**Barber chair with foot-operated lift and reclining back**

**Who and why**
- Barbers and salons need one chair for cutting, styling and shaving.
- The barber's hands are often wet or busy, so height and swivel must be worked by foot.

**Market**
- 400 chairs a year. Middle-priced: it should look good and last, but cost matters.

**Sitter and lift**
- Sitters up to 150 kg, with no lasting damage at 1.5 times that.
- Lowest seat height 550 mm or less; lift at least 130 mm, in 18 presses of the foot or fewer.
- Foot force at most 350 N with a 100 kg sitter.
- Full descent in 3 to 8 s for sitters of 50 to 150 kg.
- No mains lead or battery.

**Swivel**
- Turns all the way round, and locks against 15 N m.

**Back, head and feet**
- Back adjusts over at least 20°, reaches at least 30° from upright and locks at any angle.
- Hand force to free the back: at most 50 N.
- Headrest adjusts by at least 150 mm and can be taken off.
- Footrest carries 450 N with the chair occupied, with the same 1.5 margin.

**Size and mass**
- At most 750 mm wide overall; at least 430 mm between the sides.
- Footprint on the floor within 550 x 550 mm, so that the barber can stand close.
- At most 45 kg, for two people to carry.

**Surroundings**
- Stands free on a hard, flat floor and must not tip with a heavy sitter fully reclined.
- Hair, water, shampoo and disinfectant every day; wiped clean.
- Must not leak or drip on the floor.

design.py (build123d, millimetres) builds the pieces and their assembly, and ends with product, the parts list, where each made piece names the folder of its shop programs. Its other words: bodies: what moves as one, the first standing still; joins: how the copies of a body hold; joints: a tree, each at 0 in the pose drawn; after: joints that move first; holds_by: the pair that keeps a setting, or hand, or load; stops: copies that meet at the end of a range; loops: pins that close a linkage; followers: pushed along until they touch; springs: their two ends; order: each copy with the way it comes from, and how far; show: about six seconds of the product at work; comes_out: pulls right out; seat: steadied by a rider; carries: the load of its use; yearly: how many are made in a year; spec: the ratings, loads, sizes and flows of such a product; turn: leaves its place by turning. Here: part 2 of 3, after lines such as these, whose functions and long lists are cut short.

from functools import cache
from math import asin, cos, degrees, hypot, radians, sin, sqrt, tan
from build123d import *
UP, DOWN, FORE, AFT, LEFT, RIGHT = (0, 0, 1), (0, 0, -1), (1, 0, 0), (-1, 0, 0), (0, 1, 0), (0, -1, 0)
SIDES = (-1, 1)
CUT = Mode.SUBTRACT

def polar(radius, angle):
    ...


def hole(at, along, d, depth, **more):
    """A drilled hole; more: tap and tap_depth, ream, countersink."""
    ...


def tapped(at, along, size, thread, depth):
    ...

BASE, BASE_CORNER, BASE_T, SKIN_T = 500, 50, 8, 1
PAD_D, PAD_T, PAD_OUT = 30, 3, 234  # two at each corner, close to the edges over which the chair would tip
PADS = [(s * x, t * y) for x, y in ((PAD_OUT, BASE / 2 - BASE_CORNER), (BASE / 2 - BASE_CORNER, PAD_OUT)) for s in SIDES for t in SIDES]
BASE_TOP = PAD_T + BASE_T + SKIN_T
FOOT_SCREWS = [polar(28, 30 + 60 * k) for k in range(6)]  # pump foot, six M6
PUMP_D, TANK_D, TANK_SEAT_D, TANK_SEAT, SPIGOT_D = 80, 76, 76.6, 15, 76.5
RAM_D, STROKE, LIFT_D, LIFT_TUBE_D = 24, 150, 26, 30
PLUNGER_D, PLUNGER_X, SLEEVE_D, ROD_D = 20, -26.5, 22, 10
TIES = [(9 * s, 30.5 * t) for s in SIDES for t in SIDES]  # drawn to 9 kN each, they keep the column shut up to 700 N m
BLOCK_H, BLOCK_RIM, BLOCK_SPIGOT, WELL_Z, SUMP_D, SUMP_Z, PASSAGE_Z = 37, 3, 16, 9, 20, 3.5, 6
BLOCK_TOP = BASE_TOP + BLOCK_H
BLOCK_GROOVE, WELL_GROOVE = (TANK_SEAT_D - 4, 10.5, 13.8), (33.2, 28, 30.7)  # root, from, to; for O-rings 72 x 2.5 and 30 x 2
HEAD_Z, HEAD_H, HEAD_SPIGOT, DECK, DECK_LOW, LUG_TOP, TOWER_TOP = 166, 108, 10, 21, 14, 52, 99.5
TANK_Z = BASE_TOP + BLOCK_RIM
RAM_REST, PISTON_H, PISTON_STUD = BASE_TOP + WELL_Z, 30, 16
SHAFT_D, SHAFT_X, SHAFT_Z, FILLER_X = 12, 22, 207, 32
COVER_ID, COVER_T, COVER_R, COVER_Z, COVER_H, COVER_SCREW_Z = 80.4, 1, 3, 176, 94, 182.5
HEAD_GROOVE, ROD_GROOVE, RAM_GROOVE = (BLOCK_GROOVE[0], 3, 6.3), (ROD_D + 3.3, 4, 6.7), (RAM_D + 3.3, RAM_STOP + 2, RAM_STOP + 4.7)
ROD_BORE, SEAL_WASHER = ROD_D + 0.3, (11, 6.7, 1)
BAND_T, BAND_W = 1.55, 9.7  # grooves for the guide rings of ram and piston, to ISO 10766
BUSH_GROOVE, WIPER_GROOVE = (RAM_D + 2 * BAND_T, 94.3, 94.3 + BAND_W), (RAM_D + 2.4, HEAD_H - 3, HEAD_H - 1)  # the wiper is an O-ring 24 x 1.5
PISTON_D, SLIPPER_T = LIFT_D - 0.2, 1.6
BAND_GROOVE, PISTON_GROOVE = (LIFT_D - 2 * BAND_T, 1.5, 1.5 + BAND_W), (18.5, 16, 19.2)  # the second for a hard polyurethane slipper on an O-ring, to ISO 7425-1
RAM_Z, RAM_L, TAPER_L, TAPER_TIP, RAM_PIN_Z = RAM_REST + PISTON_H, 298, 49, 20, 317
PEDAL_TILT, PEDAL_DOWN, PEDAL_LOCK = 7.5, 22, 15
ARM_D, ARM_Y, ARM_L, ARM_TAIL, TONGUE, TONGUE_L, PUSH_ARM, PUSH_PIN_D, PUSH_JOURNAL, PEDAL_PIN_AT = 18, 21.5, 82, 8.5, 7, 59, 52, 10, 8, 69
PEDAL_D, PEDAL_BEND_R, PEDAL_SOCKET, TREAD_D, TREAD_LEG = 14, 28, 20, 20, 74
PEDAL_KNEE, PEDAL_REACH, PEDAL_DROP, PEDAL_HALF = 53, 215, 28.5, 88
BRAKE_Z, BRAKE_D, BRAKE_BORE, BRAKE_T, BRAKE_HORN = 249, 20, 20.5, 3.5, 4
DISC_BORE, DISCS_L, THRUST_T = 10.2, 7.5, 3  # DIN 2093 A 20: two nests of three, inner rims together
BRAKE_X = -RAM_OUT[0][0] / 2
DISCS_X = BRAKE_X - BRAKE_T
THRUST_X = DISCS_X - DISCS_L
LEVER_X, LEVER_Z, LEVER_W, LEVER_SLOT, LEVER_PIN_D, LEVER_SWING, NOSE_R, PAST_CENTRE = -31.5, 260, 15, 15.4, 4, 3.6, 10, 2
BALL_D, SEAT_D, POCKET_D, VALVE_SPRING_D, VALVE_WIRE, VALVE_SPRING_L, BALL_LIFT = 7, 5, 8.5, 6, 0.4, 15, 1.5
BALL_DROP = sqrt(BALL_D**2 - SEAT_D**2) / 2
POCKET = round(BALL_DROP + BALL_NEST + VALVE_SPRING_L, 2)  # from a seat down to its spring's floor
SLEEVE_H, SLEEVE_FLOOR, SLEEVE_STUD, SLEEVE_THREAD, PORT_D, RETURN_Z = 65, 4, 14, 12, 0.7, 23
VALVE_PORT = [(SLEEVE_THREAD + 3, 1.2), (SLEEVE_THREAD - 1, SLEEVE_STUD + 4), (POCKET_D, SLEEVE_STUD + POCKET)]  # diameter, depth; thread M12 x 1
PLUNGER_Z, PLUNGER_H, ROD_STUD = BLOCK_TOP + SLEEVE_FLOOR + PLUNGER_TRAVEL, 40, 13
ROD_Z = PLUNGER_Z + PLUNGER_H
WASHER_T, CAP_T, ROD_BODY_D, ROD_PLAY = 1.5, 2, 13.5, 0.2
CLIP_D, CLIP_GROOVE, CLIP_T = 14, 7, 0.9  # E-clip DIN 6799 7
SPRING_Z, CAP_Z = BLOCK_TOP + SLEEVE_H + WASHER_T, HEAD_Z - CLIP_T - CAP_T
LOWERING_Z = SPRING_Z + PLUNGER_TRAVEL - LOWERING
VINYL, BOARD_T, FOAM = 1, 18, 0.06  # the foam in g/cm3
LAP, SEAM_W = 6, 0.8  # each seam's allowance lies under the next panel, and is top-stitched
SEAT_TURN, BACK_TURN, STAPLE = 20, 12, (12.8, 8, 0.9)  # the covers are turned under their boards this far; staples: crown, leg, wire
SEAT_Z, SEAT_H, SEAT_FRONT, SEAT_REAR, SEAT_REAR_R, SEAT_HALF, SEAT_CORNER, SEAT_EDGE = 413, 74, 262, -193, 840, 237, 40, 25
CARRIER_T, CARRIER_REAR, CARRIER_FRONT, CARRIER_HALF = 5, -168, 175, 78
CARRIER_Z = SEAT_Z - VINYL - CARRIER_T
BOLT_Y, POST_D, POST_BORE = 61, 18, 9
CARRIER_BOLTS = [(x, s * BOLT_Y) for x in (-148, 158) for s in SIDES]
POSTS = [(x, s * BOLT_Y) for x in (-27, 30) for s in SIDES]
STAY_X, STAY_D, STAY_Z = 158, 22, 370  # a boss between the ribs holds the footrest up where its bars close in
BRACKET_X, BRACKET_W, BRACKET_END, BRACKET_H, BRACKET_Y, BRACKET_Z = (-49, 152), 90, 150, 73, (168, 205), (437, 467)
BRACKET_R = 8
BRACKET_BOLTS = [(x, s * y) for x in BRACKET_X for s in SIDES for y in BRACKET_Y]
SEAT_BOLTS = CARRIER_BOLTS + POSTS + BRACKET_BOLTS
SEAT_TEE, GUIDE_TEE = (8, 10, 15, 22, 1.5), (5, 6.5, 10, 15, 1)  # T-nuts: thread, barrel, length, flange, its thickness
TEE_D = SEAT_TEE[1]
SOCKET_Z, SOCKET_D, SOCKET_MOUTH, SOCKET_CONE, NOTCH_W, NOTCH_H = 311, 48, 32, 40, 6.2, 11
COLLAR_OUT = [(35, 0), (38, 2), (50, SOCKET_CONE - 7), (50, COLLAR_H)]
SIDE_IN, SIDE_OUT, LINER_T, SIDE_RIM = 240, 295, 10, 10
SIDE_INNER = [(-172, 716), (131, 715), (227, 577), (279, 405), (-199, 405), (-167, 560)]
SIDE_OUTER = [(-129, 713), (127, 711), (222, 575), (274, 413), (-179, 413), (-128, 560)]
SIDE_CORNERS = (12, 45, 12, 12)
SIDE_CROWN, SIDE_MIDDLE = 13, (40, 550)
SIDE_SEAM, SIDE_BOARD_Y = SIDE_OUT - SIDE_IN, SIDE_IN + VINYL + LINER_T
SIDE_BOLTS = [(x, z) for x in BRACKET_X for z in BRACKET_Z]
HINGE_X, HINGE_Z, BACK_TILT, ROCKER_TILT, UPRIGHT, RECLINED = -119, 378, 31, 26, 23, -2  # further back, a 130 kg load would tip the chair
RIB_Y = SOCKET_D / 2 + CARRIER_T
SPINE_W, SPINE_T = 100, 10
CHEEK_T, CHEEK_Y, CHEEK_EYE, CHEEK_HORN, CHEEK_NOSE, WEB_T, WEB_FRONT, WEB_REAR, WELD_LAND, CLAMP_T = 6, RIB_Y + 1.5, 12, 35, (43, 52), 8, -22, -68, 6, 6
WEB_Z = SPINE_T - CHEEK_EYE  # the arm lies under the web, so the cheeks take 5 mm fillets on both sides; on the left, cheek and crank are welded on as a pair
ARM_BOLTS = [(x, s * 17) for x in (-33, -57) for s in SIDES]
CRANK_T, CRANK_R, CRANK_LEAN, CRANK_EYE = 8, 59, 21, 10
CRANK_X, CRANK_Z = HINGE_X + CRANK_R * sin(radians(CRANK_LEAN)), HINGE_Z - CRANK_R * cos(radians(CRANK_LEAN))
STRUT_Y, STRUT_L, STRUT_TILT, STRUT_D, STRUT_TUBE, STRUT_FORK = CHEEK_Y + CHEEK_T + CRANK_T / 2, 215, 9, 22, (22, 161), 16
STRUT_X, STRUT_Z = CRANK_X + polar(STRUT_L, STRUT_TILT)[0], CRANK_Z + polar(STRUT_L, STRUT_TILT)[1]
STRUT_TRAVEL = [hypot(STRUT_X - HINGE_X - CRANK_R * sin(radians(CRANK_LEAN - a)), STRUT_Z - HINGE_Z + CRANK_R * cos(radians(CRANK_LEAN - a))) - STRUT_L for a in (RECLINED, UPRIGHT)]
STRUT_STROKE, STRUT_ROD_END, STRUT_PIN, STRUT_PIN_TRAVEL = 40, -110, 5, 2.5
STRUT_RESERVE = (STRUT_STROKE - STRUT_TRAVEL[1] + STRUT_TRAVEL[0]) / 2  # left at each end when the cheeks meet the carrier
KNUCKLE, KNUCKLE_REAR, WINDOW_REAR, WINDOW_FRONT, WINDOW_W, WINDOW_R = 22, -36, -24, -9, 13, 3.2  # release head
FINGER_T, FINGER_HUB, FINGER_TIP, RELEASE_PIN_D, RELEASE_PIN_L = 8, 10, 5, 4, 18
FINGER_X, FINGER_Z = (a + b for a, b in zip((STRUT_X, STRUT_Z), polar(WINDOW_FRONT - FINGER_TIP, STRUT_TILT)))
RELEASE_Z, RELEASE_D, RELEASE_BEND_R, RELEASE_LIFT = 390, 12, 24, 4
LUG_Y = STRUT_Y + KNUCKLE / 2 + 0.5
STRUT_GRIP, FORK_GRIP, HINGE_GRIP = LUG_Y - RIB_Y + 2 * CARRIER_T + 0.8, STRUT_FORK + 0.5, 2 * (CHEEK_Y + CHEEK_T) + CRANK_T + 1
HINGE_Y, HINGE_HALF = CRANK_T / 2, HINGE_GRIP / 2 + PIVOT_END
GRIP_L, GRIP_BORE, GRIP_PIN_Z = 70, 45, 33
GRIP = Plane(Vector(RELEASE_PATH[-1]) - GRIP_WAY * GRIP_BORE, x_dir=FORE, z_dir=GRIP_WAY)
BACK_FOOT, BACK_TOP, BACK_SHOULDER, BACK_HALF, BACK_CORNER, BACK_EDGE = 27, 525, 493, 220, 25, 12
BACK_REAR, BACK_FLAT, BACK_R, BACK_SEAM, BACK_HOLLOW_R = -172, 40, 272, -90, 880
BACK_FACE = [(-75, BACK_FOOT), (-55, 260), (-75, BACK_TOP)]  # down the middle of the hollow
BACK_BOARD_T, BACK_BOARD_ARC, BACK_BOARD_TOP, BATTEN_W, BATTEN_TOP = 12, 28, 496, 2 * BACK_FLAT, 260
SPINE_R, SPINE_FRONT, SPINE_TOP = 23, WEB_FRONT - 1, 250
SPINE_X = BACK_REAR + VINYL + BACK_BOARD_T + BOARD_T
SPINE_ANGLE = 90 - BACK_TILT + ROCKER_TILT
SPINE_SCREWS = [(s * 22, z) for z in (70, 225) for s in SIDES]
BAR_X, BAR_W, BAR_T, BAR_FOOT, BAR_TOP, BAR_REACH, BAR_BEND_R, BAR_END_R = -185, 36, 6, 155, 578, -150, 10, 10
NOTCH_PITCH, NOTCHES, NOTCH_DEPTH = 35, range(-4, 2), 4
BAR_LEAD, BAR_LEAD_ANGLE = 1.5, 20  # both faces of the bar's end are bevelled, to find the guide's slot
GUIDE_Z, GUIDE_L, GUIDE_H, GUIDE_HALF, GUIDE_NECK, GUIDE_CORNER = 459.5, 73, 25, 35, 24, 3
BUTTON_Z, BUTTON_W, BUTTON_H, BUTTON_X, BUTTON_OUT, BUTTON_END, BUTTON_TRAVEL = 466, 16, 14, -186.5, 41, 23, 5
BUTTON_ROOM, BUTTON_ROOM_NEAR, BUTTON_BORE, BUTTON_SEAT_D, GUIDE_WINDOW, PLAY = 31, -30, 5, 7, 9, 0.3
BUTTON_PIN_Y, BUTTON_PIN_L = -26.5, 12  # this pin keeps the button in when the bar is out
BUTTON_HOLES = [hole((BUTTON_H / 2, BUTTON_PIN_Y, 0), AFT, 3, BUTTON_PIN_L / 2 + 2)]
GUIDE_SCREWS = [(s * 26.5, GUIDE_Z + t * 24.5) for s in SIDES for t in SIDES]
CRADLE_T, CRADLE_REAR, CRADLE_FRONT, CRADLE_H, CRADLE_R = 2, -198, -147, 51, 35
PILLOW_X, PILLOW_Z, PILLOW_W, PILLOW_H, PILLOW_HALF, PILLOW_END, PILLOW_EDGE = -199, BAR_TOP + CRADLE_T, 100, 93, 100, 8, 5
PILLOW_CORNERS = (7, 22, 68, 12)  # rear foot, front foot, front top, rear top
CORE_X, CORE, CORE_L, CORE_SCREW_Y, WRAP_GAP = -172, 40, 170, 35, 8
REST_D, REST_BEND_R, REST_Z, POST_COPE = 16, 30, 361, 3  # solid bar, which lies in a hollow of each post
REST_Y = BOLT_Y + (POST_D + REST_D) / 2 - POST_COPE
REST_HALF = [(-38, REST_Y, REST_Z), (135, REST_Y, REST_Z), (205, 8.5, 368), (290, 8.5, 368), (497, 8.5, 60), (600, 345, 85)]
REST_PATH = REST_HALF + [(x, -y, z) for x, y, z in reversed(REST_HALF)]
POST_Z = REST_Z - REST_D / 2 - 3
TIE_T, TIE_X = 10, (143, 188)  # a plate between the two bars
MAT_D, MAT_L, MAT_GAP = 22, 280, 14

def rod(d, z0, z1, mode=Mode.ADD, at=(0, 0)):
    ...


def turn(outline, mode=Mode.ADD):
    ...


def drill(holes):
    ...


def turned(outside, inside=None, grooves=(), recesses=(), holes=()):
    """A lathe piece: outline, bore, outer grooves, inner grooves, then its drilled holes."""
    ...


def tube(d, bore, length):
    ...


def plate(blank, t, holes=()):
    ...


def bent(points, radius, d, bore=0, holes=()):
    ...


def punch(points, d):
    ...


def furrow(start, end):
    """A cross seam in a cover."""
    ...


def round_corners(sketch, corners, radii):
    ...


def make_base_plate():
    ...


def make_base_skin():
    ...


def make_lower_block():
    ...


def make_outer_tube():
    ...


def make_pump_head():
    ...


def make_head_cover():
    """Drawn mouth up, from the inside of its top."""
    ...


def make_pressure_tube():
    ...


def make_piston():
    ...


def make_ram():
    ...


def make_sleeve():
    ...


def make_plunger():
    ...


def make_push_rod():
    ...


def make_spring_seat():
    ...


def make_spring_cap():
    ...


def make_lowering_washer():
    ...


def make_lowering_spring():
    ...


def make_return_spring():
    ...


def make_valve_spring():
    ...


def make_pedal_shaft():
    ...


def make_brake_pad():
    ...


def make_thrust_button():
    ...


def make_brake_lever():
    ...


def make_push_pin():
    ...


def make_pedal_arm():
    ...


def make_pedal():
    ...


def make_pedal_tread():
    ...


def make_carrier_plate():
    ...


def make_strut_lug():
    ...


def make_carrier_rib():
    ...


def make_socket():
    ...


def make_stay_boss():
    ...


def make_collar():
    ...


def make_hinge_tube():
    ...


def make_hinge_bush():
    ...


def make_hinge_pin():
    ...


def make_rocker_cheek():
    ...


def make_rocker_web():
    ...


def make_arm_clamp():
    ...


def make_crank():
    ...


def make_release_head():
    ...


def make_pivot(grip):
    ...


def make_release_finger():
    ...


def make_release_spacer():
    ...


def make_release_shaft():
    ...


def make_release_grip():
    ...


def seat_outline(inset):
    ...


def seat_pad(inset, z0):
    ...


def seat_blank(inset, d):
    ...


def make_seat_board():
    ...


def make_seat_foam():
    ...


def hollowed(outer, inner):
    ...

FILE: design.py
def make_seat_cover():
    with BuildPart() as cover:
        add(hollowed(seat_pad(0, -VINYL), seat_pad(VINYL, 0)))
        extrude(seat_outline(SEAT_TURN), VINYL, dir=DOWN, mode=CUT)
    return cover.part


def make_dust_cloth():
    return plate(seat_blank(SEAT_TURN, 9), VINYL)

@cache
def side_outline(outer, inset):
    """A side lies on its inner face: x forward, y up."""
    rear_top, front_top, front, front_foot, rear_foot, rear = SIDE_OUTER if outer else SIDE_INNER
    with BuildSketch() as outline:
        with BuildLine():
            Line(rear_top, front_top)
            ThreePointArc(front_top, front, front_foot)
            Line(front_foot, rear_foot)
            ThreePointArc(rear_foot, rear, rear_top)
        make_face()
        round_corners(outline, (rear_top, front_top, front_foot, rear_foot), SIDE_CORNERS)
        if inset:
            offset(amount=-inset)
    return outline.face()


@cache
def side_wall(inset):
    with BuildPart() as wall:
        loft([side_outline(False, inset), side_outline(True, inset).moved(Location((0, 0, SIDE_SEAM)))], ruled=True)
    return wall.part

def side_band(inset, z0, z1):
    """A strip of cover round the side's edge."""
    with BuildPart() as band:
        add(hollowed(side_wall(inset), side_wall(inset + VINYL)))
        with Locations((0, 0, z0)):
            Box(2000, 2000, z1 - z0, align=(Align.CENTER, Align.CENTER, Align.MIN), mode=Mode.INTERSECT)
    return band.part


@cache
def side_crown(inset):
    with BuildPart() as crown:
        for share in (1 - k / 12 for k in range(9)):
            with BuildSketch(Plane.XY.offset(SIDE_SEAM + VINYL - inset + SIDE_CROWN * (1 - share**6))):
                add(side_outline(True, inset).scale(share, about=(*SIDE_MIDDLE, 0)))
        loft()
        if not inset:
            extrude(side_outline(True, 0).moved(Location((0, 0, SIDE_SEAM))), VINYL, dir=UP)
    return crown.part


def bracket_notches():
    with Locations(*[(x, CARRIER_Z) for x in BRACKET_X]):
        RectangleRounded(BRACKET_W + 2, 2 * BRACKET_H + 2, 3, mode=CUT)


def side_board_blank():
    with BuildSketch() as blank:
        add(side_outline(True, SIDE_RIM))
        punch(SIDE_BOLTS, TEE_D)
    return blank.face()


def side_panel_blank(outer, inset):
    with BuildSketch() as blank:
        add(side_outline(outer, inset))
        bracket_notches()
    return blank.face()


def make_side_board():
    return plate(side_board_blank(), BOARD_T)


def make_side_liner():
    return plate(side_panel_blank(True, SIDE_RIM), LINER_T)


def make_side_lining():
    return plate(side_panel_blank(False, VINYL), VINYL)


def side_recess():
    """Room in the foam for board, liner and brackets."""
    with BuildPart() as recess:
        extrude(side_outline(True, SIDE_RIM), VINYL + LINER_T + BOARD_T, dir=UP)
        with Locations(*[(x, CARRIER_Z, VINYL) for x in BRACKET_X]):
            Box(BRACKET_W + 2, BRACKET_H, 2 * LINER_T)
    return recess.part


@cache
def make_right_foam():
    with BuildPart() as foam:
        add(side_wall(VINYL))
        add(side_crown(VINYL))
        split(bisect_by=Plane.XY.offset(VINYL))
        add(side_recess(), mode=CUT)
    return foam.part


def border_opening():
    with BuildSketch() as opening:
        add(side_outline(False, VINYL + LAP))
        with Locations(*[(x, CARRIER_Z - VINYL) for x in BRACKET_X]):
            Rectangle(BRACKET_W + 2, 2 * LAP, align=(Align.CENTER, Align.MIN))
    return opening.face()


@cache
def make_right_border():
    stitches = SIDE_SEAM - LAP + 1
    corner = max((e for e in side_wall(-VINYL).edges() if e.bounding_box().size.Z > LAP), key=lambda e: e.center().Y - e.center().X)
    with BuildPart() as border:
        add(hollowed(side_wall(-VINYL), side_wall(0)))
        add(side_band(-1.6 * VINYL, stitches, stitches + SEAM_W), mode=CUT)
        furrow(corner @ 0, corner @ 1)
        with BuildSketch():  # its inner edge is turned over the lining
            add(side_outline(False, -VINYL))
            add(border_opening(), mode=CUT)
        extrude(amount=-VINYL)
    return border.part


@cache
def make_right_face():
    with BuildPart() as face:
        add(hollowed(side_crown(0), side_crown(VINYL)))
        add(side_band(0, SIDE_SEAM - LAP, SIDE_SEAM))
    return face.part


def make_left_foam():
    return make_right_foam().mirror(Plane.XY)


def make_left_border():
    return make_right_border().mirror(Plane.XY)


def make_left_face():
    return make_right_face().mirror(Plane.XY)


def angle_section(foot, height, t, radius, angle=90):
    """A strip along +x from its heel at the origin, bent up by angle; radius is the inside one."""
    tip, lean = Vector(polar(height, 180 - angle)), Vector(polar(t, 90 - angle))
    with BuildSketch() as section:
        knee = (t * tan(radians(angle / 2)), t)
        Polygon((0, 0), (foot, 0), (foot, t), knee, tuple(tip + lean)[:2], tuple(tip)[:2], align=None)
        round_corners(section, [(0, 0), knee], [radius + t, radius])
    return section.face()


BRACKET_FOOT = [(SIDE_BOARD_Y - y, 0) for y in BRACKET_Y]


def make_side_bracket():
    with BuildPart() as bracket:
        extrude(Plane.XZ * angle_section(SIDE_BOARD_Y - BRACKET_END, BRACKET_H, CARRIER_T, BRACKET_R), BRACKET_W / 2, both=True)
        drill([hole((x, y, 0), UP, 9, CARRIER_T) for x, y in BRACKET_FOOT] + [hole((0, 0, z - CARRIER_Z), FORE, 9, CARRIER_T) for z in BRACKET_Z])
    return bracket.part


# Back

def back_outline(inset, foot):
    with BuildSketch(Plane.YZ.offset(BACK_SEAM)) as outline:
        with BuildLine():
            Polyline((BACK_HALF, BACK_SHOULDER), (BACK_HALF, foot), (-BACK_HALF, foot), (-BACK_HALF, BACK_SHOULDER))
            ThreePointArc((-BACK_HALF, BACK_SHOULDER), (0, BACK_TOP), (BACK_HALF, BACK_SHOULDER))
        make_face()
        round_corners(outline, [(s * BACK_HALF, BACK_SHOULDER) for s in SIDES], [BACK_CORNER] * 2)
        if inset:
            offset(amount=-inset, kind=Kind.INTERSECTION)
    return outline.sketch.face()


def back_curve(inset, angle=50):
    """All that lies in front of the back's rear face, in plan, out to angle on each side."""
    centre, radius = BACK_REAR + BACK_R, BACK_R - inset
    ends = [(centre - polar(radius, angle)[0], s * (BACK_FLAT + polar(radius, angle)[1])) for s in SIDES]
    with BuildSketch() as plan:
        with BuildLine():
            Line((centre - radius, -BACK_FLAT), (centre - radius, BACK_FLAT))
            for s, end in zip(SIDES, ends):
                RadiusArc((centre - radius, s * BACK_FLAT), end, s * radius)
            Polyline(ends[0], (centre, -BACK_FLAT), (centre, BACK_FLAT), ends[1])
        make_face()
    return plan.face()


@cache
def back_shell(inset, foot):
    """The pad behind the seam."""
    with BuildPart() as pad:
        extrude(back_outline(inset, -50), 100, dir=AFT)
        extrude(back_curve(inset).moved(Location((0, 0, -100))), 700, dir=UP, mode=Mode.INTERSECT)
        rear = [f for f in pad.faces() if f.normal_at().X < -0.5]
        fillet([e for e in pad.edges() if sum(e in f.edges() for f in rear) == 1 and e.center().Z > 0], BACK_EDGE - inset)
        split(bisect_by=Plane.XY.offset(foot))
    return pad.part


@cache
def back_cushion(inset):
    """The pad in front of the seam: hollow across, and full at the small of the back."""
    axis = BACK_FACE[1][0] + BACK_HOLLOW_R
    with BuildPart() as pad:
        extrude(back_outline(inset, BACK_FOOT - VINYL), 100, dir=FORE)
        with BuildSketch(Plane.XZ):
            with Locations((axis, BACK_FACE[1][1])):
                Rectangle(BACK_HOLLOW_R + 100, 700, align=(Align.MAX, Align.CENTER))
            crown = Edge.make_three_point_arc(*BACK_FACE)
            with Locations(crown.arc_center):
                Circle(crown.radius - inset, mode=CUT)
        revolve(axis=Axis((axis, 0, 0), UP), mode=CUT)
        fillet(max(pad.faces(), key=lambda f: f.area * f.normal_at().X).edges(), BACK_EDGE - inset)
    return pad.part


def back_board_blank():
    with BuildSketch() as section:
        add(back_curve(VINYL, BACK_BOARD_ARC))
        add(back_curve(VINYL + BACK_BOARD_T, BACK_BOARD_ARC), mode=CUT)
    return section.face().moved(Location((0, 0, BACK_FOOT + VINYL)))


BACK_BOARD_HOLES = [*[hole((BACK_REAR + VINYL, y, z), FORE, 9, BACK_BOARD_T + 1, countersink=18) for y, z in SPINE_SCREWS],
                    *[hole((BACK_REAR + VINYL, y, z), FORE, GUIDE_TEE[1], BACK_BOARD_T + 1) for y, z in GUIDE_SCREWS]]
BACK_COVER_HOLES = [hole((BACK_REAR, y, z), FORE, 5.5, VINYL + 1) for y, z in GUIDE_SCREWS]
BATTEN_HOLES = [hole((SPINE_X, y, z), AFT, 9, BOARD_T + 1) for y, z in SPINE_SCREWS]


def make_back_board():
    return plate(back_board_blank(), BACK_BOARD_TOP - BACK_FOOT - VINYL, BACK_BOARD_HOLES)


def make_back_batten():
    with BuildPart() as batten:
        with Locations((SPINE_X, 0, BACK_FOOT + VINYL)):
            Box(BOARD_T, BATTEN_W, BATTEN_TOP - BACK_FOOT - VINYL, align=(Align.MAX, Align.CENTER, Align.MIN))
        drill(BATTEN_HOLES)
    return batten.part


@cache
def make_back_foam():
    with BuildPart() as foam:
        add(back_shell(VINYL, BACK_FOOT + VINYL))
        add(back_cushion(0))
        with BuildSketch():
            add(back_curve(-5, BACK_BOARD_ARC))
            add(back_curve(VINYL + BACK_BOARD_T, BACK_BOARD_ARC), mode=CUT)
        extrude(amount=BACK_BOARD_TOP, mode=CUT)
        with Locations((SPINE_X + SPINE_T, 0, 0)):
            Box(50, SPINE_W + 1, BATTEN_TOP, align=(Align.MAX, Align.CENTER, Align.MIN), mode=CUT)
    return foam.part


def make_back_front():
    with BuildPart() as cover:
        add(hollowed(back_cushion(-VINYL), back_cushion(0)))
        extrude(back_outline(-VINYL, BACK_FOOT - VINYL) - back_outline(0, BACK_FOOT - VINYL), LAP, dir=AFT)
    return cover.part


def make_back_rear():
    with BuildPart() as cover:
        add(hollowed(back_shell(0, BACK_FOOT), back_shell(VINYL, BACK_FOOT - 1)))
        for s in SIDES:
            shoulder = back_outline(0, BACK_FOOT).outer_wire().closest_points((BACK_SEAM, s * BACK_HALF, BACK_SHOULDER))[0]
            furrow(shoulder, shoulder + (BACK_REAR - BACK_SEAM, 0, 0))
        with BuildSketch(Plane.XY.offset(BACK_FOOT)):  # its foot is turned under the board
            add(back_foot(0))
            add(back_curve(BACK_TURN), mode=CUT)
        extrude(amount=-VINYL)
        drill(BACK_COVER_HOLES)
    return cover.part


def back_foot(inset):
    return back_shell(inset, BACK_FOOT).faces().sort_by(Axis.Z)[0].moved(Location((0, 0, -BACK_FOOT)))


def gusset_blank():
    # the back's foot is a flat panel with square edges
    with BuildSketch() as blank:
        add(back_foot(VINYL))
        with Locations((SPINE_X + SPINE_T / 2, 0)):
            RectangleRounded(SPINE_T + 2, SPINE_W + 2, 1, mode=CUT)
    return blank.face()


def make_back_gusset():
    return plate(gusset_blank(), VINYL)


SPINE_LEAN = radians(BACK_TILT - ROCKER_TILT)
SPINE_HEEL = (SPINE_X + CHEEK_EYE * sin(SPINE_LEAN)) / cos(SPINE_LEAN)  # in the rocker's frame
SPINE_FOOT = -SPINE_HEEL * sin(SPINE_LEAN) - CHEEK_EYE * cos(SPINE_LEAN)  # the same corner, up the back
SPINE_HOLES = [*[hole((x - SPINE_HEEL, y, 0), UP, 9, SPINE_T + 1) for x, y in ARM_BOLTS],
               *[tapped((-(z - SPINE_FOOT) * sin(SPINE_LEAN), y, (z - SPINE_FOOT) * cos(SPINE_LEAN)), (cos(SPINE_LEAN), 0, sin(SPINE_LEAN)), 8, SPINE_T + 3, SPINE_T + 5)
                 for y, z in SPINE_SCREWS]]


def make_back_arm():
    with BuildPart() as arm:
        extrude(Plane.XZ * angle_section(SPINE_FRONT - SPINE_HEEL, SPINE_TOP - SPINE_FOOT, SPINE_T, SPINE_R, SPINE_ANGLE), SPINE_W / 2, both=True)
        drill(SPINE_HOLES)
    return arm.part


# Headrest

def bar_notches():
    """Measured down from the bar's top."""
    return [BAR_TOP - BUTTON_Z - k * NOTCH_PITCH for k in NOTCHES]


def make_headrest_bar():
    """Drawn upside down, from the outer corner of its bend."""
    with BuildPart() as bar:
        extrude(Plane.XZ * angle_section(BAR_REACH - BAR_X + BAR_T / 2, BAR_TOP - BAR_FOOT, BAR_T, BAR_BEND_R), BAR_W / 2, both=True)
        fillet(bar.edges().filter_by(Axis.X).group_by(Axis.Z)[-1], BAR_END_R)
        with Locations(*[(0, -BAR_W / 2, z) for z in bar_notches()]):
            Box(3 * BAR_T, 2 * NOTCH_DEPTH, BUTTON_W + PLAY, mode=CUT)
        end, run = BAR_TOP - BAR_FOOT, BAR_LEAD / tan(radians(BAR_LEAD_ANGLE))
        with BuildSketch(Plane.XZ):
            Polygon((0, end - run), (BAR_LEAD, end), (0, end), align=None)
            Polygon((BAR_T, end - run), (BAR_T, end), (BAR_T - BAR_LEAD, end), align=None)
        extrude(amount=BAR_W, both=True, mode=CUT)
    return bar.part


def make_headrest_bracket():
    half, width = PILLOW_HALF + CRADLE_T, CRADLE_FRONT - CRADLE_REAR
    with BuildPart() as bracket:
        with BuildSketch(Plane.YZ.offset(CRADLE_REAR)):
            with Locations((0, CRADLE_H)):
                RectangleRounded(2 * half, 2 * CRADLE_H, 2 * CRADLE_T)
                RectangleRounded(2 * PILLOW_HALF, 2 * (CRADLE_H - CRADLE_T), CRADLE_T, mode=CUT)
        extrude(amount=width)
        with BuildSketch(Plane.XZ) as end:
            with Locations((CRADLE_REAR, 0)):
                Rectangle(width, CRADLE_H, align=Align.MIN)
            round_corners(end, [(CRADLE_FRONT, CRADLE_H), (CRADLE_REAR, CRADLE_H)], [CRADLE_R, 2])
        extrude(amount=half, both=True, mode=Mode.INTERSECT)
        drill([hole((CORE_X, s * CORE_SCREW_Y, 0), UP, 4.5, CRADLE_T) for s in SIDES])
    return bracket.part


def pillow_outline(inset):
    """The headrest lies on its end: x forward, y up."""
    corners = [(inset, inset), (PILLOW_W - inset, inset), (PILLOW_W - inset, PILLOW_H - inset), (inset, PILLOW_H - inset)]
    with BuildSketch() as outline:
        Polygon(*corners, align=None)
        round_corners(outline, corners, [r - inset for r in PILLOW_CORNERS])
    return outline.face()


def pillow_pad(inset):
    with BuildPart() as pad:
        extrude(pillow_outline(inset), PILLOW_HALF + VINYL - inset, both=True)
        fillet(pad.edges().group_by(Axis.Z)[0] + pad.edges().group_by(Axis.Z)[-1], PILLOW_EDGE - inset)
    return pad.part


def core_recess():
    with BuildPart() as recess:
        with Locations((CORE_X - PILLOW_X, 0)):
            Box(CORE, 2 * (CORE + VINYL), CORE_L)
    return recess.part


def make_headrest_foam():
    with BuildPart() as foam:
        add(pillow_pad(2 * VINYL))
        extrude(pillow_outline(VINYL), PILLOW_HALF - PILLOW_END - LAP, both=True)
        add(core_recess(), mode=CUT)
    return foam.part


CORE_HOLES = [hole((0, 0, s * CORE_SCREW_Y), LEFT, 3, 27) for s in SIDES]


def make_headrest_core():
    with BuildPart() as core:
        Box(CORE, CORE, CORE_L, align=(Align.CENTER, Align.MIN, Align.CENTER))
        drill(CORE_HOLES)
    return core.part


def make_headrest_wrap():
    with BuildPart() as wrap:
        with BuildSketch():
            add(pillow_outline(0))
            add(pillow_outline(VINYL), mode=CUT)
            with Locations((CORE_X - PILLOW_X, 0)):
                Rectangle(WRAP_GAP, 4 * VINYL, mode=CUT)
        extrude(amount=PILLOW_HALF - PILLOW_END, both=True)
    return wrap.part


def make_headrest_right():
    with BuildPart() as end:
        add(hollowed(pillow_pad(VINYL), pillow_pad(2 * VINYL)))
        split(bisect_by=Plane.XY.offset(PILLOW_HALF - PILLOW_END - LAP))
    return end.part


def make_headrest_left():
    return make_headrest_right().mirror(Plane.XY)


GUIDE_BAR, GUIDE_BUTTON = BAR_X - BACK_REAR, BUTTON_X - BACK_REAR
GUIDE_FLOOR = GUIDE_BUTTON - (BUTTON_H + PLAY) / 2
GUIDE_HOLES = [hole((-GUIDE_H, y, z - GUIDE_Z), FORE, 5.5, GUIDE_H + 1, countersink=11.3) for y, z in GUIDE_SCREWS]


def make_headrest_guide():
    level = BUTTON_Z - GUIDE_Z
    with BuildPart() as guide:
        with BuildSketch(Plane.YZ):
            RectangleRounded(2 * GUIDE_HALF, GUIDE_L, GUIDE_CORNER)
        extrude(amount=-GUIDE_H)
        with Locations((GUIDE_BAR, 0, 0)):  # T-slot for the bar
            Box(BAR_T + PLAY, BAR_W + PLAY, GUIDE_L, mode=CUT)
            Box(GUIDE_H, GUIDE_NECK, GUIDE_L, align=(Align.MIN, Align.CENTER, Align.CENTER), mode=CUT)
        with BuildSketch(Plane.YZ):  # room for the button and its spring
            with Locations(((BUTTON_ROOM + BUTTON_ROOM_NEAR) / 2, level)):
                RectangleRounded(BUTTON_ROOM - BUTTON_ROOM_NEAR, BUTTON_W + PLAY, 3.5)
        extrude(amount=GUIDE_FLOOR, mode=CUT)
        with BuildSketch(Plane.XZ.offset(GUIDE_HALF)):
            with Locations((GUIDE_BUTTON, level)):
                RectangleRounded(BUTTON_H + PLAY, BUTTON_W + PLAY, 2.2)
        extrude(amount=-GUIDE_WINDOW, mode=CUT)
        drill(GUIDE_HOLES)
    return guide.part


BUTTON_GAP, BUTTON_FLOOR = (-BAR_W / 2 - BUTTON_TRAVEL, BAR_W / 2 - NOTCH_DEPTH), BAR_X - BUTTON_X - (BAR_T + PLAY) / 2


def make_headrest_button():
    with BuildPart() as button:
        with BuildSketch(Plane.XZ.offset(BUTTON_OUT)):
            RectangleRounded(BUTTON_H, BUTTON_W, 2)
        extrude(amount=-BUTTON_OUT - BUTTON_END)
        with Locations((BUTTON_FLOOR, BUTTON_GAP[0], 0)):  # the bar passes here; the far wall is the tooth
            Box(BUTTON_H, BUTTON_GAP[1] - BUTTON_GAP[0], BUTTON_W, align=(Align.MIN, Align.MIN, Align.CENTER), mode=CUT)
        with BuildSketch(Plane.XZ.offset(-BUTTON_END)):
            Circle(BUTTON_SEAT_D / 2)
        extrude(amount=BUTTON_BORE, mode=CUT)
        drill(BUTTON_HOLES)
    return button.part


BUTTON_SPRING_D, BUTTON_WIRE, BUTTON_SPRING_L = 6.2, 0.6, BUTTON_ROOM - BUTTON_END + BUTTON_BORE


def make_button_spring():
    return tube(BUTTON_SPRING_D, BUTTON_SPRING_D - 2 * BUTTON_WIRE, BUTTON_SPRING_L)


# Footrest

def make_footrest():
    return bent(REST_PATH, REST_BEND_R, REST_D)


def make_footrest_post():
    with BuildPart() as post:
        add(tube(POST_D, POST_BORE, CARRIER_Z - POST_Z))
        with Locations((0, REST_Y - BOLT_Y, REST_Z - POST_Z)):
            Cylinder(REST_D / 2, 2 * POST_D, rotation=(0, 90, 0), mode=CUT)
    return post.part


def tie_blank():
    (x0, y0, _), (x1, y1, _) = REST_HALF[1:3]
    slope = (y1 - y0) / (x1 - x0)
    edge = [(x, y0 + slope * (x - x0) - REST_D / 2 * hypot(1, slope)) for x in TIE_X]
    with BuildSketch() as blank:
        Polygon(*[(x, -y) for x, y in edge], *reversed(edge), align=None)
        punch([(STAY_X, 0)], 9)
    return blank.face()


def make_footrest_tie():
    return plate(tie_blank(), TIE_T)


def mat_section():
    with BuildSketch() as section:
        Circle(MAT_D / 2)
        Circle(REST_D / 2, mode=CUT)
        Rectangle(MAT_GAP, MAT_D, align=(Align.CENTER, Align.MAX), mode=CUT)  # open beneath, to clip over the bar
    return section.face()


def make_footrest_tread():
    return plate(mat_section(), MAT_L)


# Bought parts

def socket_screw(outline, key, top):
    with BuildPart() as screw:
        turn(outline)
        with BuildSketch(Plane.XY.offset(top)):
            RegularPolygon(key / 2, 6, major_radius=False)
        extrude(amount=-key / 2, mode=CUT)
    return screw.part


def cap_screw(d, length):
    head, key = {6: (10, 5), 8: (13, 6)}[d]
    return socket_screw([(d, -length), (d, 0), (head, 0), (head, d)], key, d)


def button_screw(d, length):
    head, high, key = {4: (7.6, 2.2, 2.5), 6: (10.5, 3.3, 4), 8: (14, 4.4, 5)}[d]
    return socket_screw([(d, -length), (d, 0), (head, 0), (head, 0.15 * high), (0.8 * head, 0.65 * high), (0.45 * head, high)], key, high)


def sunk_screw(d, length):
    return socket_screw([(d, -length), (d, -0.62 * d), (2.24 * d, 0)], {5: 3, 6: 4, 8: 5}[d], 0)


def set_screw(d, length):
    return socket_screw([(d - 1.2, -length), (d, 0.6 - length), (d, 0)], d / 2, 0)


def pan_screw(d, length):
    return turned([(0.3, -length), (d, 1.2 * d - length), (d, 0), (2 * d, 0), (2 * d, 0.4 * d), (1.3 * d, 0.7 * d)])


def nut(d, flats, high):
    with BuildPart() as piece:
        with BuildSketch():
            RegularPolygon(flats / 2, 6, major_radius=False)
        extrude(amount=high)
        rod(d, 0, high, CUT)
    return piece.part


def spring_pin(d, length):
    # drawn sprung nearly to its hole, without its slit
    return tube(d + 0.08, 0.6 * d, length)

def tee_nut(d, barrel, length, flange, t):
    # its four prongs, which bite the board, are not drawn
    return turned([(barrel, -length), (barrel, 0), (flange, 0), (flange, t)], [(d, -length), (d, t)])


def e_clip():
    with BuildSketch() as clip:
        Circle(CLIP_D / 2)
        Circle(CLIP_GROOVE / 2, mode=CUT)
        Rectangle(CLIP_D, 0.85 * CLIP_GROOVE, align=(Align.MIN, Align.CENTER), mode=CUT)
    return plate(clip.face(), CLIP_T)


def staple():
    crown, leg, wire = STAPLE
    with BuildPart() as piece:
        with Locations((0, 0, wire)):
            Box(wire, crown, leg, align=(Align.CENTER, Align.CENTER, Align.MAX))
        Box(wire, crown - 2 * wire, leg, align=(Align.CENTER, Align.CENTER, Align.MAX), mode=CUT)
    return piece.part

def guide_ring(bore):
    with BuildPart() as ring:
        add(tube(bore + 2 * BAND_T, bore, BAND_W - 0.2))
        Box(1.5, bore, 2 * BAND_W, align=(Align.CENTER, Align.MIN, Align.CENTER), mode=CUT)
    return ring.part


def o_ring(bore, cord):
    return Torus((bore + cord) / 2, cord / 2)


def gas_spring_tube():
    """Along z from its fork's eye."""
    start, end = STRUT_TUBE
    with BuildPart() as piece:
        turn([(12, 16), (12, start - 3), (STRUT_D, start + 3), (STRUT_D, end)])
        with BuildSketch(Plane.XZ):
            with Locations((0, 4)):
                RectangleRounded(STRUT_FORK, 26, 6)
            punch([(0, 0)], 8)
        extrude(amount=STRUT_FORK / 2, both=True)
        Box(2 * STRUT_FORK, CRANK_T + 0.5, 28, mode=CUT)
        rod(10.1, STRUT_L + STRUT_ROD_END + STRUT_TRAVEL[0] - STRUT_RESERVE, end, CUT)
    return piece.part


def gas_spring_rod():
    return turned([(10, STRUT_ROD_END), (10, WINDOW_REAR)], [(4.1, WINDOW_REAR - 20 - STRUT_PIN_TRAVEL), (4.1, WINDOW_REAR)])


def facing(at, way):
    return Plane(at, z_dir=way).location


def upright(x, y, z):
    """For a flat piece that stands in the x-z plane, its thickness toward -y."""
    return Pos(x, y, z) * Rot(90, 0, 0)


def middle(groove_sizes):
    return (groove_sizes[1] + groove_sizes[2]) / 2


def point(frame, *at):
    return tuple((frame * Pos(*at)).position)


PEDAL = Pos(SHAFT_X, 0, SHAFT_Z) * Rot(0, PEDAL_TILT, 0)
LOOP = PEDAL * Pos(PEDAL_SOCKET - ARM_L - PEDAL_KNEE, 0, 0) * Rot(0, -PEDAL_DROP, 0)
BACK = Pos(HINGE_X, 0, HINGE_Z) * Rot(0, -BACK_TILT, 0)
ROCKER = Pos(HINGE_X, 0, HINGE_Z) * Rot(0, -ROCKER_TILT, 0)
STRUT = Pos(STRUT_X, STRUT_Y, STRUT_Z) * Rot(0, -STRUT_TILT, 0)
HINGE = upright(HINGE_X, HINGE_Y, HINGE_Z) * Rot(0, 0, 90)
STRUT_PIVOT = upright(STRUT_X, LUG_Y + CARRIER_T, STRUT_Z) * Rot(0, 0, 90)
FORK_PIVOT = upright(CRANK_X, STRUT_Y + STRUT_FORK / 2, CRANK_Z) * Rot(0, 0, 90)
RELEASE = Pos(FINGER_X, 0, RELEASE_Z)
PILLOW = BACK * upright(PILLOW_X, 0, PILLOW_Z)
RIGHT_SIDE, LEFT_SIDE = upright(0, -SIDE_IN, 0), upright(0, SIDE_IN, 0)
# one staple in four is drawn
SEAT_STAPLES = [*[Pos(SEAT_FRONT - SEAT_TURN / 2, s * y) for y in (36, 108, 180) for s in SIDES],
                *[Pos(x, s * (SEAT_HALF - SEAT_TURN / 2)) * Rot(0, 0, 90) for x in (-115, 15, 85, 210) for s in SIDES],
                *[Pos(SEAT_REAR + SEAT_REAR_R, 0) * Rot(0, 0, s * a) * Pos(SEAT_TURN / 2 - SEAT_REAR_R, 0) for a in (2.5, 7.5, 12.5) for s in SIDES]]
BACK_STAPLES = [Pos(BACK_REAR + BACK_R, s * BACK_FLAT) * Rot(0, 0, -s * a) * Pos(VINYL + BACK_BOARD_T / 2 - BACK_R, 0) for a in (0, 12, 24) for s in SIDES]
DELIVERY_SEAT, SUCTION_SEAT = BLOCK_TOP - SLEEVE_STUD, ROD_Z - ROD_STUD

if __name__ == "__main__":
    tee, bolt, arm, bracket = tee_nut(*SEAT_TEE), button_screw(8, 25), make_pedal_arm(), make_side_bracket()
    assembly = Compound(children=[
        Pos(0, 0, PAD_T) * make_base_plate(),  # Base plate-1
        Pos(0, 0, PAD_T + BASE_T) * make_base_skin(),  # Base skin-1
        *[Pos(x, y, PAD_T) * turned([(PAD_D - 4, -PAD_T), (PAD_D, 0)]) for x, y in PADS],  # Floor pad
        *[facing((x, y, PAD_T), DOWN) * sunk_screw(6, 20) for x, y in FOOT_SCREWS],  # Base screw
        Pos(0, 0, BASE_TOP) * make_lower_block(),  # Lower block-1
        facing((0.2 - SPIGOT_D / 2, 0, BASE_TOP + PASSAGE_Z), AFT) * set_screw(5, 6),  # Passage plug-1
        *[Pos(0, 0, z) * o_ring(72, 2.5) for z in (BASE_TOP + middle(BLOCK_GROOVE), HEAD_Z + middle(HEAD_GROOVE))],  # Tank ring
        Pos(0, 0, BASE_TOP + middle(WELL_GROOVE)) * o_ring(30, 2),  # Tube ring-1
        Pos(PLUNGER_X, 0, BLOCK_TOP - VALVE_PORT[0][1] / 2) * o_ring(SLEEVE_THREAD, 1.5),  # Sleeve ring-1
        Pos(PLUNGER_X, 0, BLOCK_TOP) * make_sleeve(),  # Sleeve-1
        *[Pos(PLUNGER_X, 0, z - POCKET) * make_valve_spring() for z in (DELIVERY_SEAT, SUCTION_SEAT)],  # Valve spring
        *[Pos(PLUNGER_X, 0, z - BALL_DROP) * Sphere(BALL_D / 2) for z in (DELIVERY_SEAT, SUCTION_SEAT)],  # Valve ball
        Pos(PLUNGER_X, 0, PLUNGER_Z) * make_plunger(),  # Plunger-1
        Pos(PLUNGER_X, 0, ROD_Z) * make_push_rod(),  # Push rod-1
        Pos(PLUNGER_X, 0, SPRING_Z - WASHER_T) * make_spring_seat(),  # Spring seat-1
        Pos(PLUNGER_X, 0, SPRING_Z) * make_return_spring(),  # Return spring-1
        Pos(PLUNGER_X, 0, LOWERING_Z) * make_lowering_washer(),  # Lowering washer-1
        Pos(PLUNGER_X, 0, LOWERING_Z + WASHER_T) * make_lowering_spring(),  # Lowering spring-1
        Pos(PLUNGER_X, 0, CAP_Z) * make_spring_cap(),  # Spring cap-1
        Pos(PLUNGER_X, 0, CAP_Z + CAP_T) * e_clip(),  # Rod clip-1
        Pos(0, 0, RAM_REST) * make_pressure_tube(),  # Pressure tube-1
        Pos(0, 0, TANK_Z) * make_outer_tube(),  # Outer tube-1
        Pos(0, 0, HEAD_Z) * make_pump_head(),  # Pump head-1
        *[Pos(x, y, HEAD_Z + z) * tube(*SEAL_WASHER) for x, y, z in [*[(*at, DECK) for at in TIES], (FILLER_X, 0, LUG_TOP)]],  # Seal washer
        *[Pos(x, y, HEAD_Z + DECK + SEAL_WASHER[2]) * cap_screw(6, 150) for x, y in TIES],  # Tie bolt
        Pos(FILLER_X, 0, HEAD_Z + LUG_TOP + SEAL_WASHER[2]) * button_screw(6, 10),  # Filler plug-1
        Pos(PLUNGER_X, 0, HEAD_Z + middle(ROD_GROOVE)) * o_ring(ROD_D, 2),  # Rod ring-1
        Pos(0, 0, HEAD_Z + middle(RAM_GROOVE)) * o_ring(RAM_D, 2),  # Ram ring-1
        Pos(0, 0, HEAD_Z + BUSH_GROOVE[1] + 0.1) * guide_ring(RAM_D),  # Guide bush-1
        Pos(0, 0, HEAD_Z + middle(WIPER_GROOVE)) * o_ring(RAM_D, 1.5),  # Wiper ring-1
        Pos(0, 0, COVER_Z + COVER_H - COVER_T) * Rot(180, 0, 0) * make_head_cover(),  # Head cover-1
        *[facing((0, s * (COVER_ID / 2 + COVER_T), COVER_SCREW_Z), (0, s, 0)) * button_screw(4, 8) for s in SIDES],  # Cover screw
        Pos(0, 0, RAM_REST) * make_piston(),  # Piston-1
        Pos(0, 0, RAM_REST + middle(PISTON_GROOVE)) * o_ring(PISTON_GROOVE[0], 2.5),  # Piston ring-1
        Pos(0, 0, RAM_REST + PISTON_GROOVE[1] + 0.1) * tube(LIFT_D, LIFT_D - 2 * SLIPPER_T, 3),  # Piston slipper-1
        Pos(0, 0, RAM_REST + BAND_GROOVE[1] + 0.1) * guide_ring(BAND_GROOVE[0]),  # Piston band-1
        Pos(0, 0, RAM_Z) * make_ram(),  # Ram-1
        facing((0, -15, RAM_PIN_Z), LEFT) * spring_pin(6, 30),  # Ram pin-1
        PEDAL * Rot(90, 0, 0) * make_pedal_shaft(),  # Pedal shaft-1
        Plane((BRAKE_X, 0, BRAKE_Z), x_dir=UP, z_dir=AFT).location * make_brake_pad(),  # Brake pad-1
        facing((DISCS_X, 0, BRAKE_Z), AFT) * tube(BRAKE_D, DISC_BORE, DISCS_L),  # Brake spring-1
        facing((THRUST_X, 0, BRAKE_Z), FORE) * make_thrust_button(),  # Thrust button-1
        upright(LEVER_X, LEVER_W / 2, LEVER_Z) * make_brake_lever(),  # Brake lever-1
        facing((THRUST_X - THRUST_T - 10, 0, BRAKE_Z), AFT) * set_screw(6, 10),  # Brake screw-1
        facing((LEVER_X, -15, LEVER_Z), LEFT) * turned([(LEVER_PIN_D + 0.01, 0), (LEVER_PIN_D + 0.01, 30)]),  # Lever pin-1
        *[PEDAL * Pos(0, s * ARM_Y, 0) * Rot(0, -90, 0) * arm for s in SIDES],  # Pedal arm
        *[PEDAL * Pos(0, s * ARM_Y, -8) * spring_pin(3, 16) for s in SIDES],  # Cross pin
        PEDAL * upright(-PUSH_ARM, 0, 0) * make_push_pin(),  # Push pin-1
        *[PEDAL * Pos(-PEDAL_PIN_AT, s * ARM_Y, -ARM_D / 2) * spring_pin(3, ARM_D) for s in SIDES],  # Pedal pin
        LOOP * make_pedal(),  # Pedal-1
        LOOP * make_pedal_tread(),  # Pedal tread-1
        Pos(0, 0, CARRIER_Z) * make_carrier_plate(),  # Carrier plate-1
        *[upright(HINGE_X, y, HINGE_Z) * make_carrier_rib() for y in (CARRIER_T - RIB_Y, RIB_Y)],  # Carrier rib
        upright(STRUT_X, LUG_Y + CARRIER_T, STRUT_Z) * make_strut_lug(),  # Strut lug-1
        Pos(0, 0, SOCKET_Z) * make_socket(),  # Socket-1
        Pos(STAY_X, 0, STAY_Z) * make_stay_boss(),  # Stay boss-1
        Pos(0, 0, SOCKET_Z - 1) * make_collar(),  # Collar-1
        facing((0, COLLAR_OUT[-1][0] / 2, SOCKET_Z + SOCKET_CONE), LEFT) * button_screw(4, 8),  # Collar screw-1
        upright(HINGE_X, RIB_Y, HINGE_Z) * make_hinge_tube(),  # Hinge tube-1
        *[facing((HINGE_X, s * RIB_Y, HINGE_Z), (0, -s, 0)) * make_hinge_bush() for s in SIDES],  # Hinge bush
        *[ROCKER * upright(0, y, 0) * make_rocker_cheek() for y in (-CHEEK_Y, CHEEK_Y + CHEEK_T)],  # Rocker cheek
        ROCKER * Pos(0, 0, WEB_Z) * make_rocker_web(),  # Rocker web-1
        ROCKER * upright(0, STRUT_Y + CRANK_T / 2, 0) * make_crank(),  # Crank-1
        HINGE * make_hinge_pin(),  # Hinge pin-1
        *[HINGE * Rot(turn_over, 0, 0) * Pos(0, 0, HINGE_GRIP / 2 + 0.05) * e_clip() for turn_over in (0, 180)],  # Hinge clip
        STRUT * Pos(-STRUT_L, 0, 0) * Rot(0, 90, 0) * gas_spring_tube(),  # Gas spring tube-1
        STRUT * Rot(0, 90, 0) * gas_spring_rod(),  # Gas spring rod-1
        STRUT * Rot(0, 90, 0) * turned([(4, WINDOW_REAR - 20), (4, WINDOW_REAR + STRUT_PIN)]),  # Gas spring pin-1
        STRUT * facing((KNUCKLE_REAR, 0, 0), AFT) * nut(10, 16, 5),  # Jam nut-1
        STRUT * make_release_head(),  # Release head-1
        STRUT_PIVOT * make_pivot(STRUT_GRIP),  # Strut pivot-1
        FORK_PIVOT * make_pivot(FORK_GRIP),  # Fork pivot-1
        *[pivot * Pos(0, 0, grip + 0.05) * e_clip() for pivot, grip in ((STRUT_PIVOT, STRUT_GRIP), (FORK_PIVOT, FORK_GRIP))],  # Pivot clip
        RELEASE * make_release_shaft(),  # Release shaft-1
        RELEASE * upright(0, STRUT_Y + FINGER_T / 2, 0) * make_release_finger(),  # Release finger-1
        *[RELEASE * Plane((0, STRUT_Y + s * FINGER_T / 2, 0), x_dir=UP, z_dir=(0, s, 0)).location * make_release_spacer() for s in SIDES],  # Release spacer
        RELEASE * GRIP.location * make_release_grip(),  # Release grip-1
        *[RELEASE * at * facing((-RELEASE_PIN_L / 2, 0, 0), FORE) * spring_pin(RELEASE_PIN_D, RELEASE_PIN_L) for at in (Pos(0, STRUT_Y, 0), GRIP.location * Pos(0, 0, GRIP_PIN_Z))],  # Release pin
        Pos(0, 0, SEAT_Z) * make_seat_board(),  # Seat board-1
        Pos(0, 0, SEAT_Z) * make_seat_foam(),  # Seat foam-1
        Pos(0, 0, SEAT_Z) * make_seat_cover(),  # Seat cover-1
        Pos(0, 0, SEAT_Z - VINYL) * make_dust_cloth(),  # Dust cloth-1
        *[at * facing((0, 0, SEAT_Z - VINYL), DOWN) * staple() for at in SEAT_STAPLES],  # Staple
        *[Pos(x, y, SEAT_Z + BOARD_T) * tee for x, y in SEAT_BOLTS],  # T-nut
        *[facing((x, s * (SIDE_BOARD_Y + BOARD_T), z), (0, s, 0)) * tee for s in SIDES for x, z in SIDE_BOLTS],  # T-nut
        *[facing((x, y, CARRIER_Z), DOWN) * bolt for x, y in CARRIER_BOLTS + BRACKET_BOLTS],  # Seat bolt
        *[facing((x, s * (SIDE_BOARD_Y - CARRIER_T), z), (0, -s, 0)) * bolt for s in SIDES for x, z in SIDE_BOLTS],  # Seat bolt

        *[Pos(x, s * SIDE_BOARD_Y, CARRIER_Z) * Rot(0, 0, -s * 90) * bracket for s in SIDES for x in BRACKET_X],  # Side bracket
        *[upright(0, y, 0) * make_side_board() for y in (-SIDE_BOARD_Y, SIDE_BOARD_Y + BOARD_T)],  # Side board
        *[upright(0, y, 0) * make_side_liner() for y in (-SIDE_IN - VINYL, SIDE_BOARD_Y)],  # Side liner
        *[upright(0, y, 0) * make_side_lining() for y in (-SIDE_IN, SIDE_IN + VINYL)],  # Side lining
        RIGHT_SIDE * make_right_foam(),  # Right foam-1

        RIGHT_SIDE * make_right_border(),  # Right border-1
        RIGHT_SIDE * make_right_face(),  # Right face-1
        LEFT_SIDE * make_left_foam(),  # Left foam-1
        LEFT_SIDE * make_left_border(),  # Left border-1
        LEFT_SIDE * make_left_face(),  # Left face-1
        ROCKER * Pos(SPINE_HEEL, 0, -CHEEK_EYE) * make_back_arm(),  # Back arm-1
        ROCKER * Pos(0, 0, -CHEEK_EYE - CLAMP_T) * make_arm_clamp(),  # Arm clamp-1
        *[ROCKER * facing((x, y, -CHEEK_EYE - CLAMP_T), DOWN) * bolt for x, y in ARM_BOLTS],  # Arm bolt
        BACK * make_back_board(),  # Back board-1
        BACK * make_back_batten(),  # Back batten-1
        *[BACK * facing((BACK_REAR + VINYL, y, z), AFT) * sunk_screw(8, 40) for y, z in SPINE_SCREWS],  # Back screw
        BACK * make_back_foam(),  # Back foam-1
        BACK * make_back_front(),  # Back front-1
        BACK * make_back_rear(),  # Back rear-1
        BACK * Pos(0, 0, BACK_FOOT) * make_back_gusset(),  # Back gusset-1
        *[BACK * at * facing((0, 0, BACK_FOOT - VINYL), DOWN) * staple() for at in BACK_STAPLES],  # Staple
        BACK * Pos(BACK_REAR, 0, GUIDE_Z) * make_headrest_guide(),  # Headrest guide-1
        *[BACK * facing((BACK_REAR - GUIDE_H, y, z), AFT) * sunk_screw(5, 35) for y, z in GUIDE_SCREWS],  # Guide screw
        *[BACK * facing((BACK_REAR + VINYL + BACK_BOARD_T, y, z), FORE) * tee_nut(*GUIDE_TEE) for y, z in GUIDE_SCREWS],  # Guide nut
        BACK * Pos(BUTTON_X, 0, BUTTON_Z) * make_headrest_button(),  # Headrest button-1
        BACK * facing((BUTTON_X + (BUTTON_H - BUTTON_PIN_L) / 2, BUTTON_PIN_Y, BUTTON_Z), FORE) * spring_pin(3, BUTTON_PIN_L),  # Button pin-1
        BACK * facing((BUTTON_X, BUTTON_ROOM, BUTTON_Z), RIGHT) * make_button_spring(),  # Button spring-1
        BACK * Pos(BAR_X - BAR_T / 2, 0, BAR_TOP) * Rot(180, 0, 0) * make_headrest_bar(),  # Headrest bar-1
        BACK * Pos(0, 0, BAR_TOP) * make_headrest_bracket(),  # Headrest bracket-1
        *[BACK * facing((CORE_X, s * CORE_SCREW_Y, BAR_TOP), DOWN) * pan_screw(4.2, 25) for s in SIDES],  # Headrest screw
        PILLOW * Pos(CORE_X - PILLOW_X, VINYL, 0) * make_headrest_core(),  # Headrest core-1
        PILLOW * make_headrest_foam(),  # Headrest foam-1
        PILLOW * make_headrest_wrap(),  # Headrest wrap-1
        PILLOW * make_headrest_right(),  # Headrest right-1
        PILLOW * make_headrest_left(),  # Headrest left-1
        Location() * make_footrest(),  # Footrest-1
        *[Pos(x, y, POST_Z) * Rot(0, 0, 180 * (y < 0)) * make_footrest_post() for x, y in POSTS],  # Footrest post
        *[facing((x, y, POST_Z), DOWN) * cap_screw(8, 80) for x, y in POSTS],  # Footrest bolt
        Pos(0, 0, STAY_Z - TIE_T) * make_footrest_tie(),  # Footrest tie-1
        facing((STAY_X, 0, STAY_Z - TIE_T), DOWN) * bolt,  # Stay bolt-1
        upright(REST_HALF[-1][0], MAT_L / 2, REST_HALF[-1][2]) * make_footrest_tread(),  # Footrest tread-1
    ])


def made(material, finish, *names):
    return {name: {"folder": name.lower().replace(" ", "_"), "material": material, "finish": finish} for name in names}


def copies(name, *numbers):
    """copies("Pin", 3): the first three; copies("Pin", 2, 4): the second to the fourth."""
    return [f"{name}-{k}" for k in range(numbers[0] if len(numbers) > 1 else 1, numbers[-1] + 1)]


def ones(*names):
    return [f"{name}-1" for name in names]


def put(what, way=None, travel=100, **more):
    return {"put": [what] if isinstance(what, str) else what, **({"from": way, "travel": travel} if way else {}), **more}


def group(name, *steps):
    return {"group": name, "steps": list(steps)}


def heading(frame, *way):
    return tuple(Vector(point(frame, *way)) - point(frame, 0, 0, 0))


def thread(male, d, pitch, start, end):
    return {"male": male, "d": d, "pitch": pitch, "from": start, "to": end}
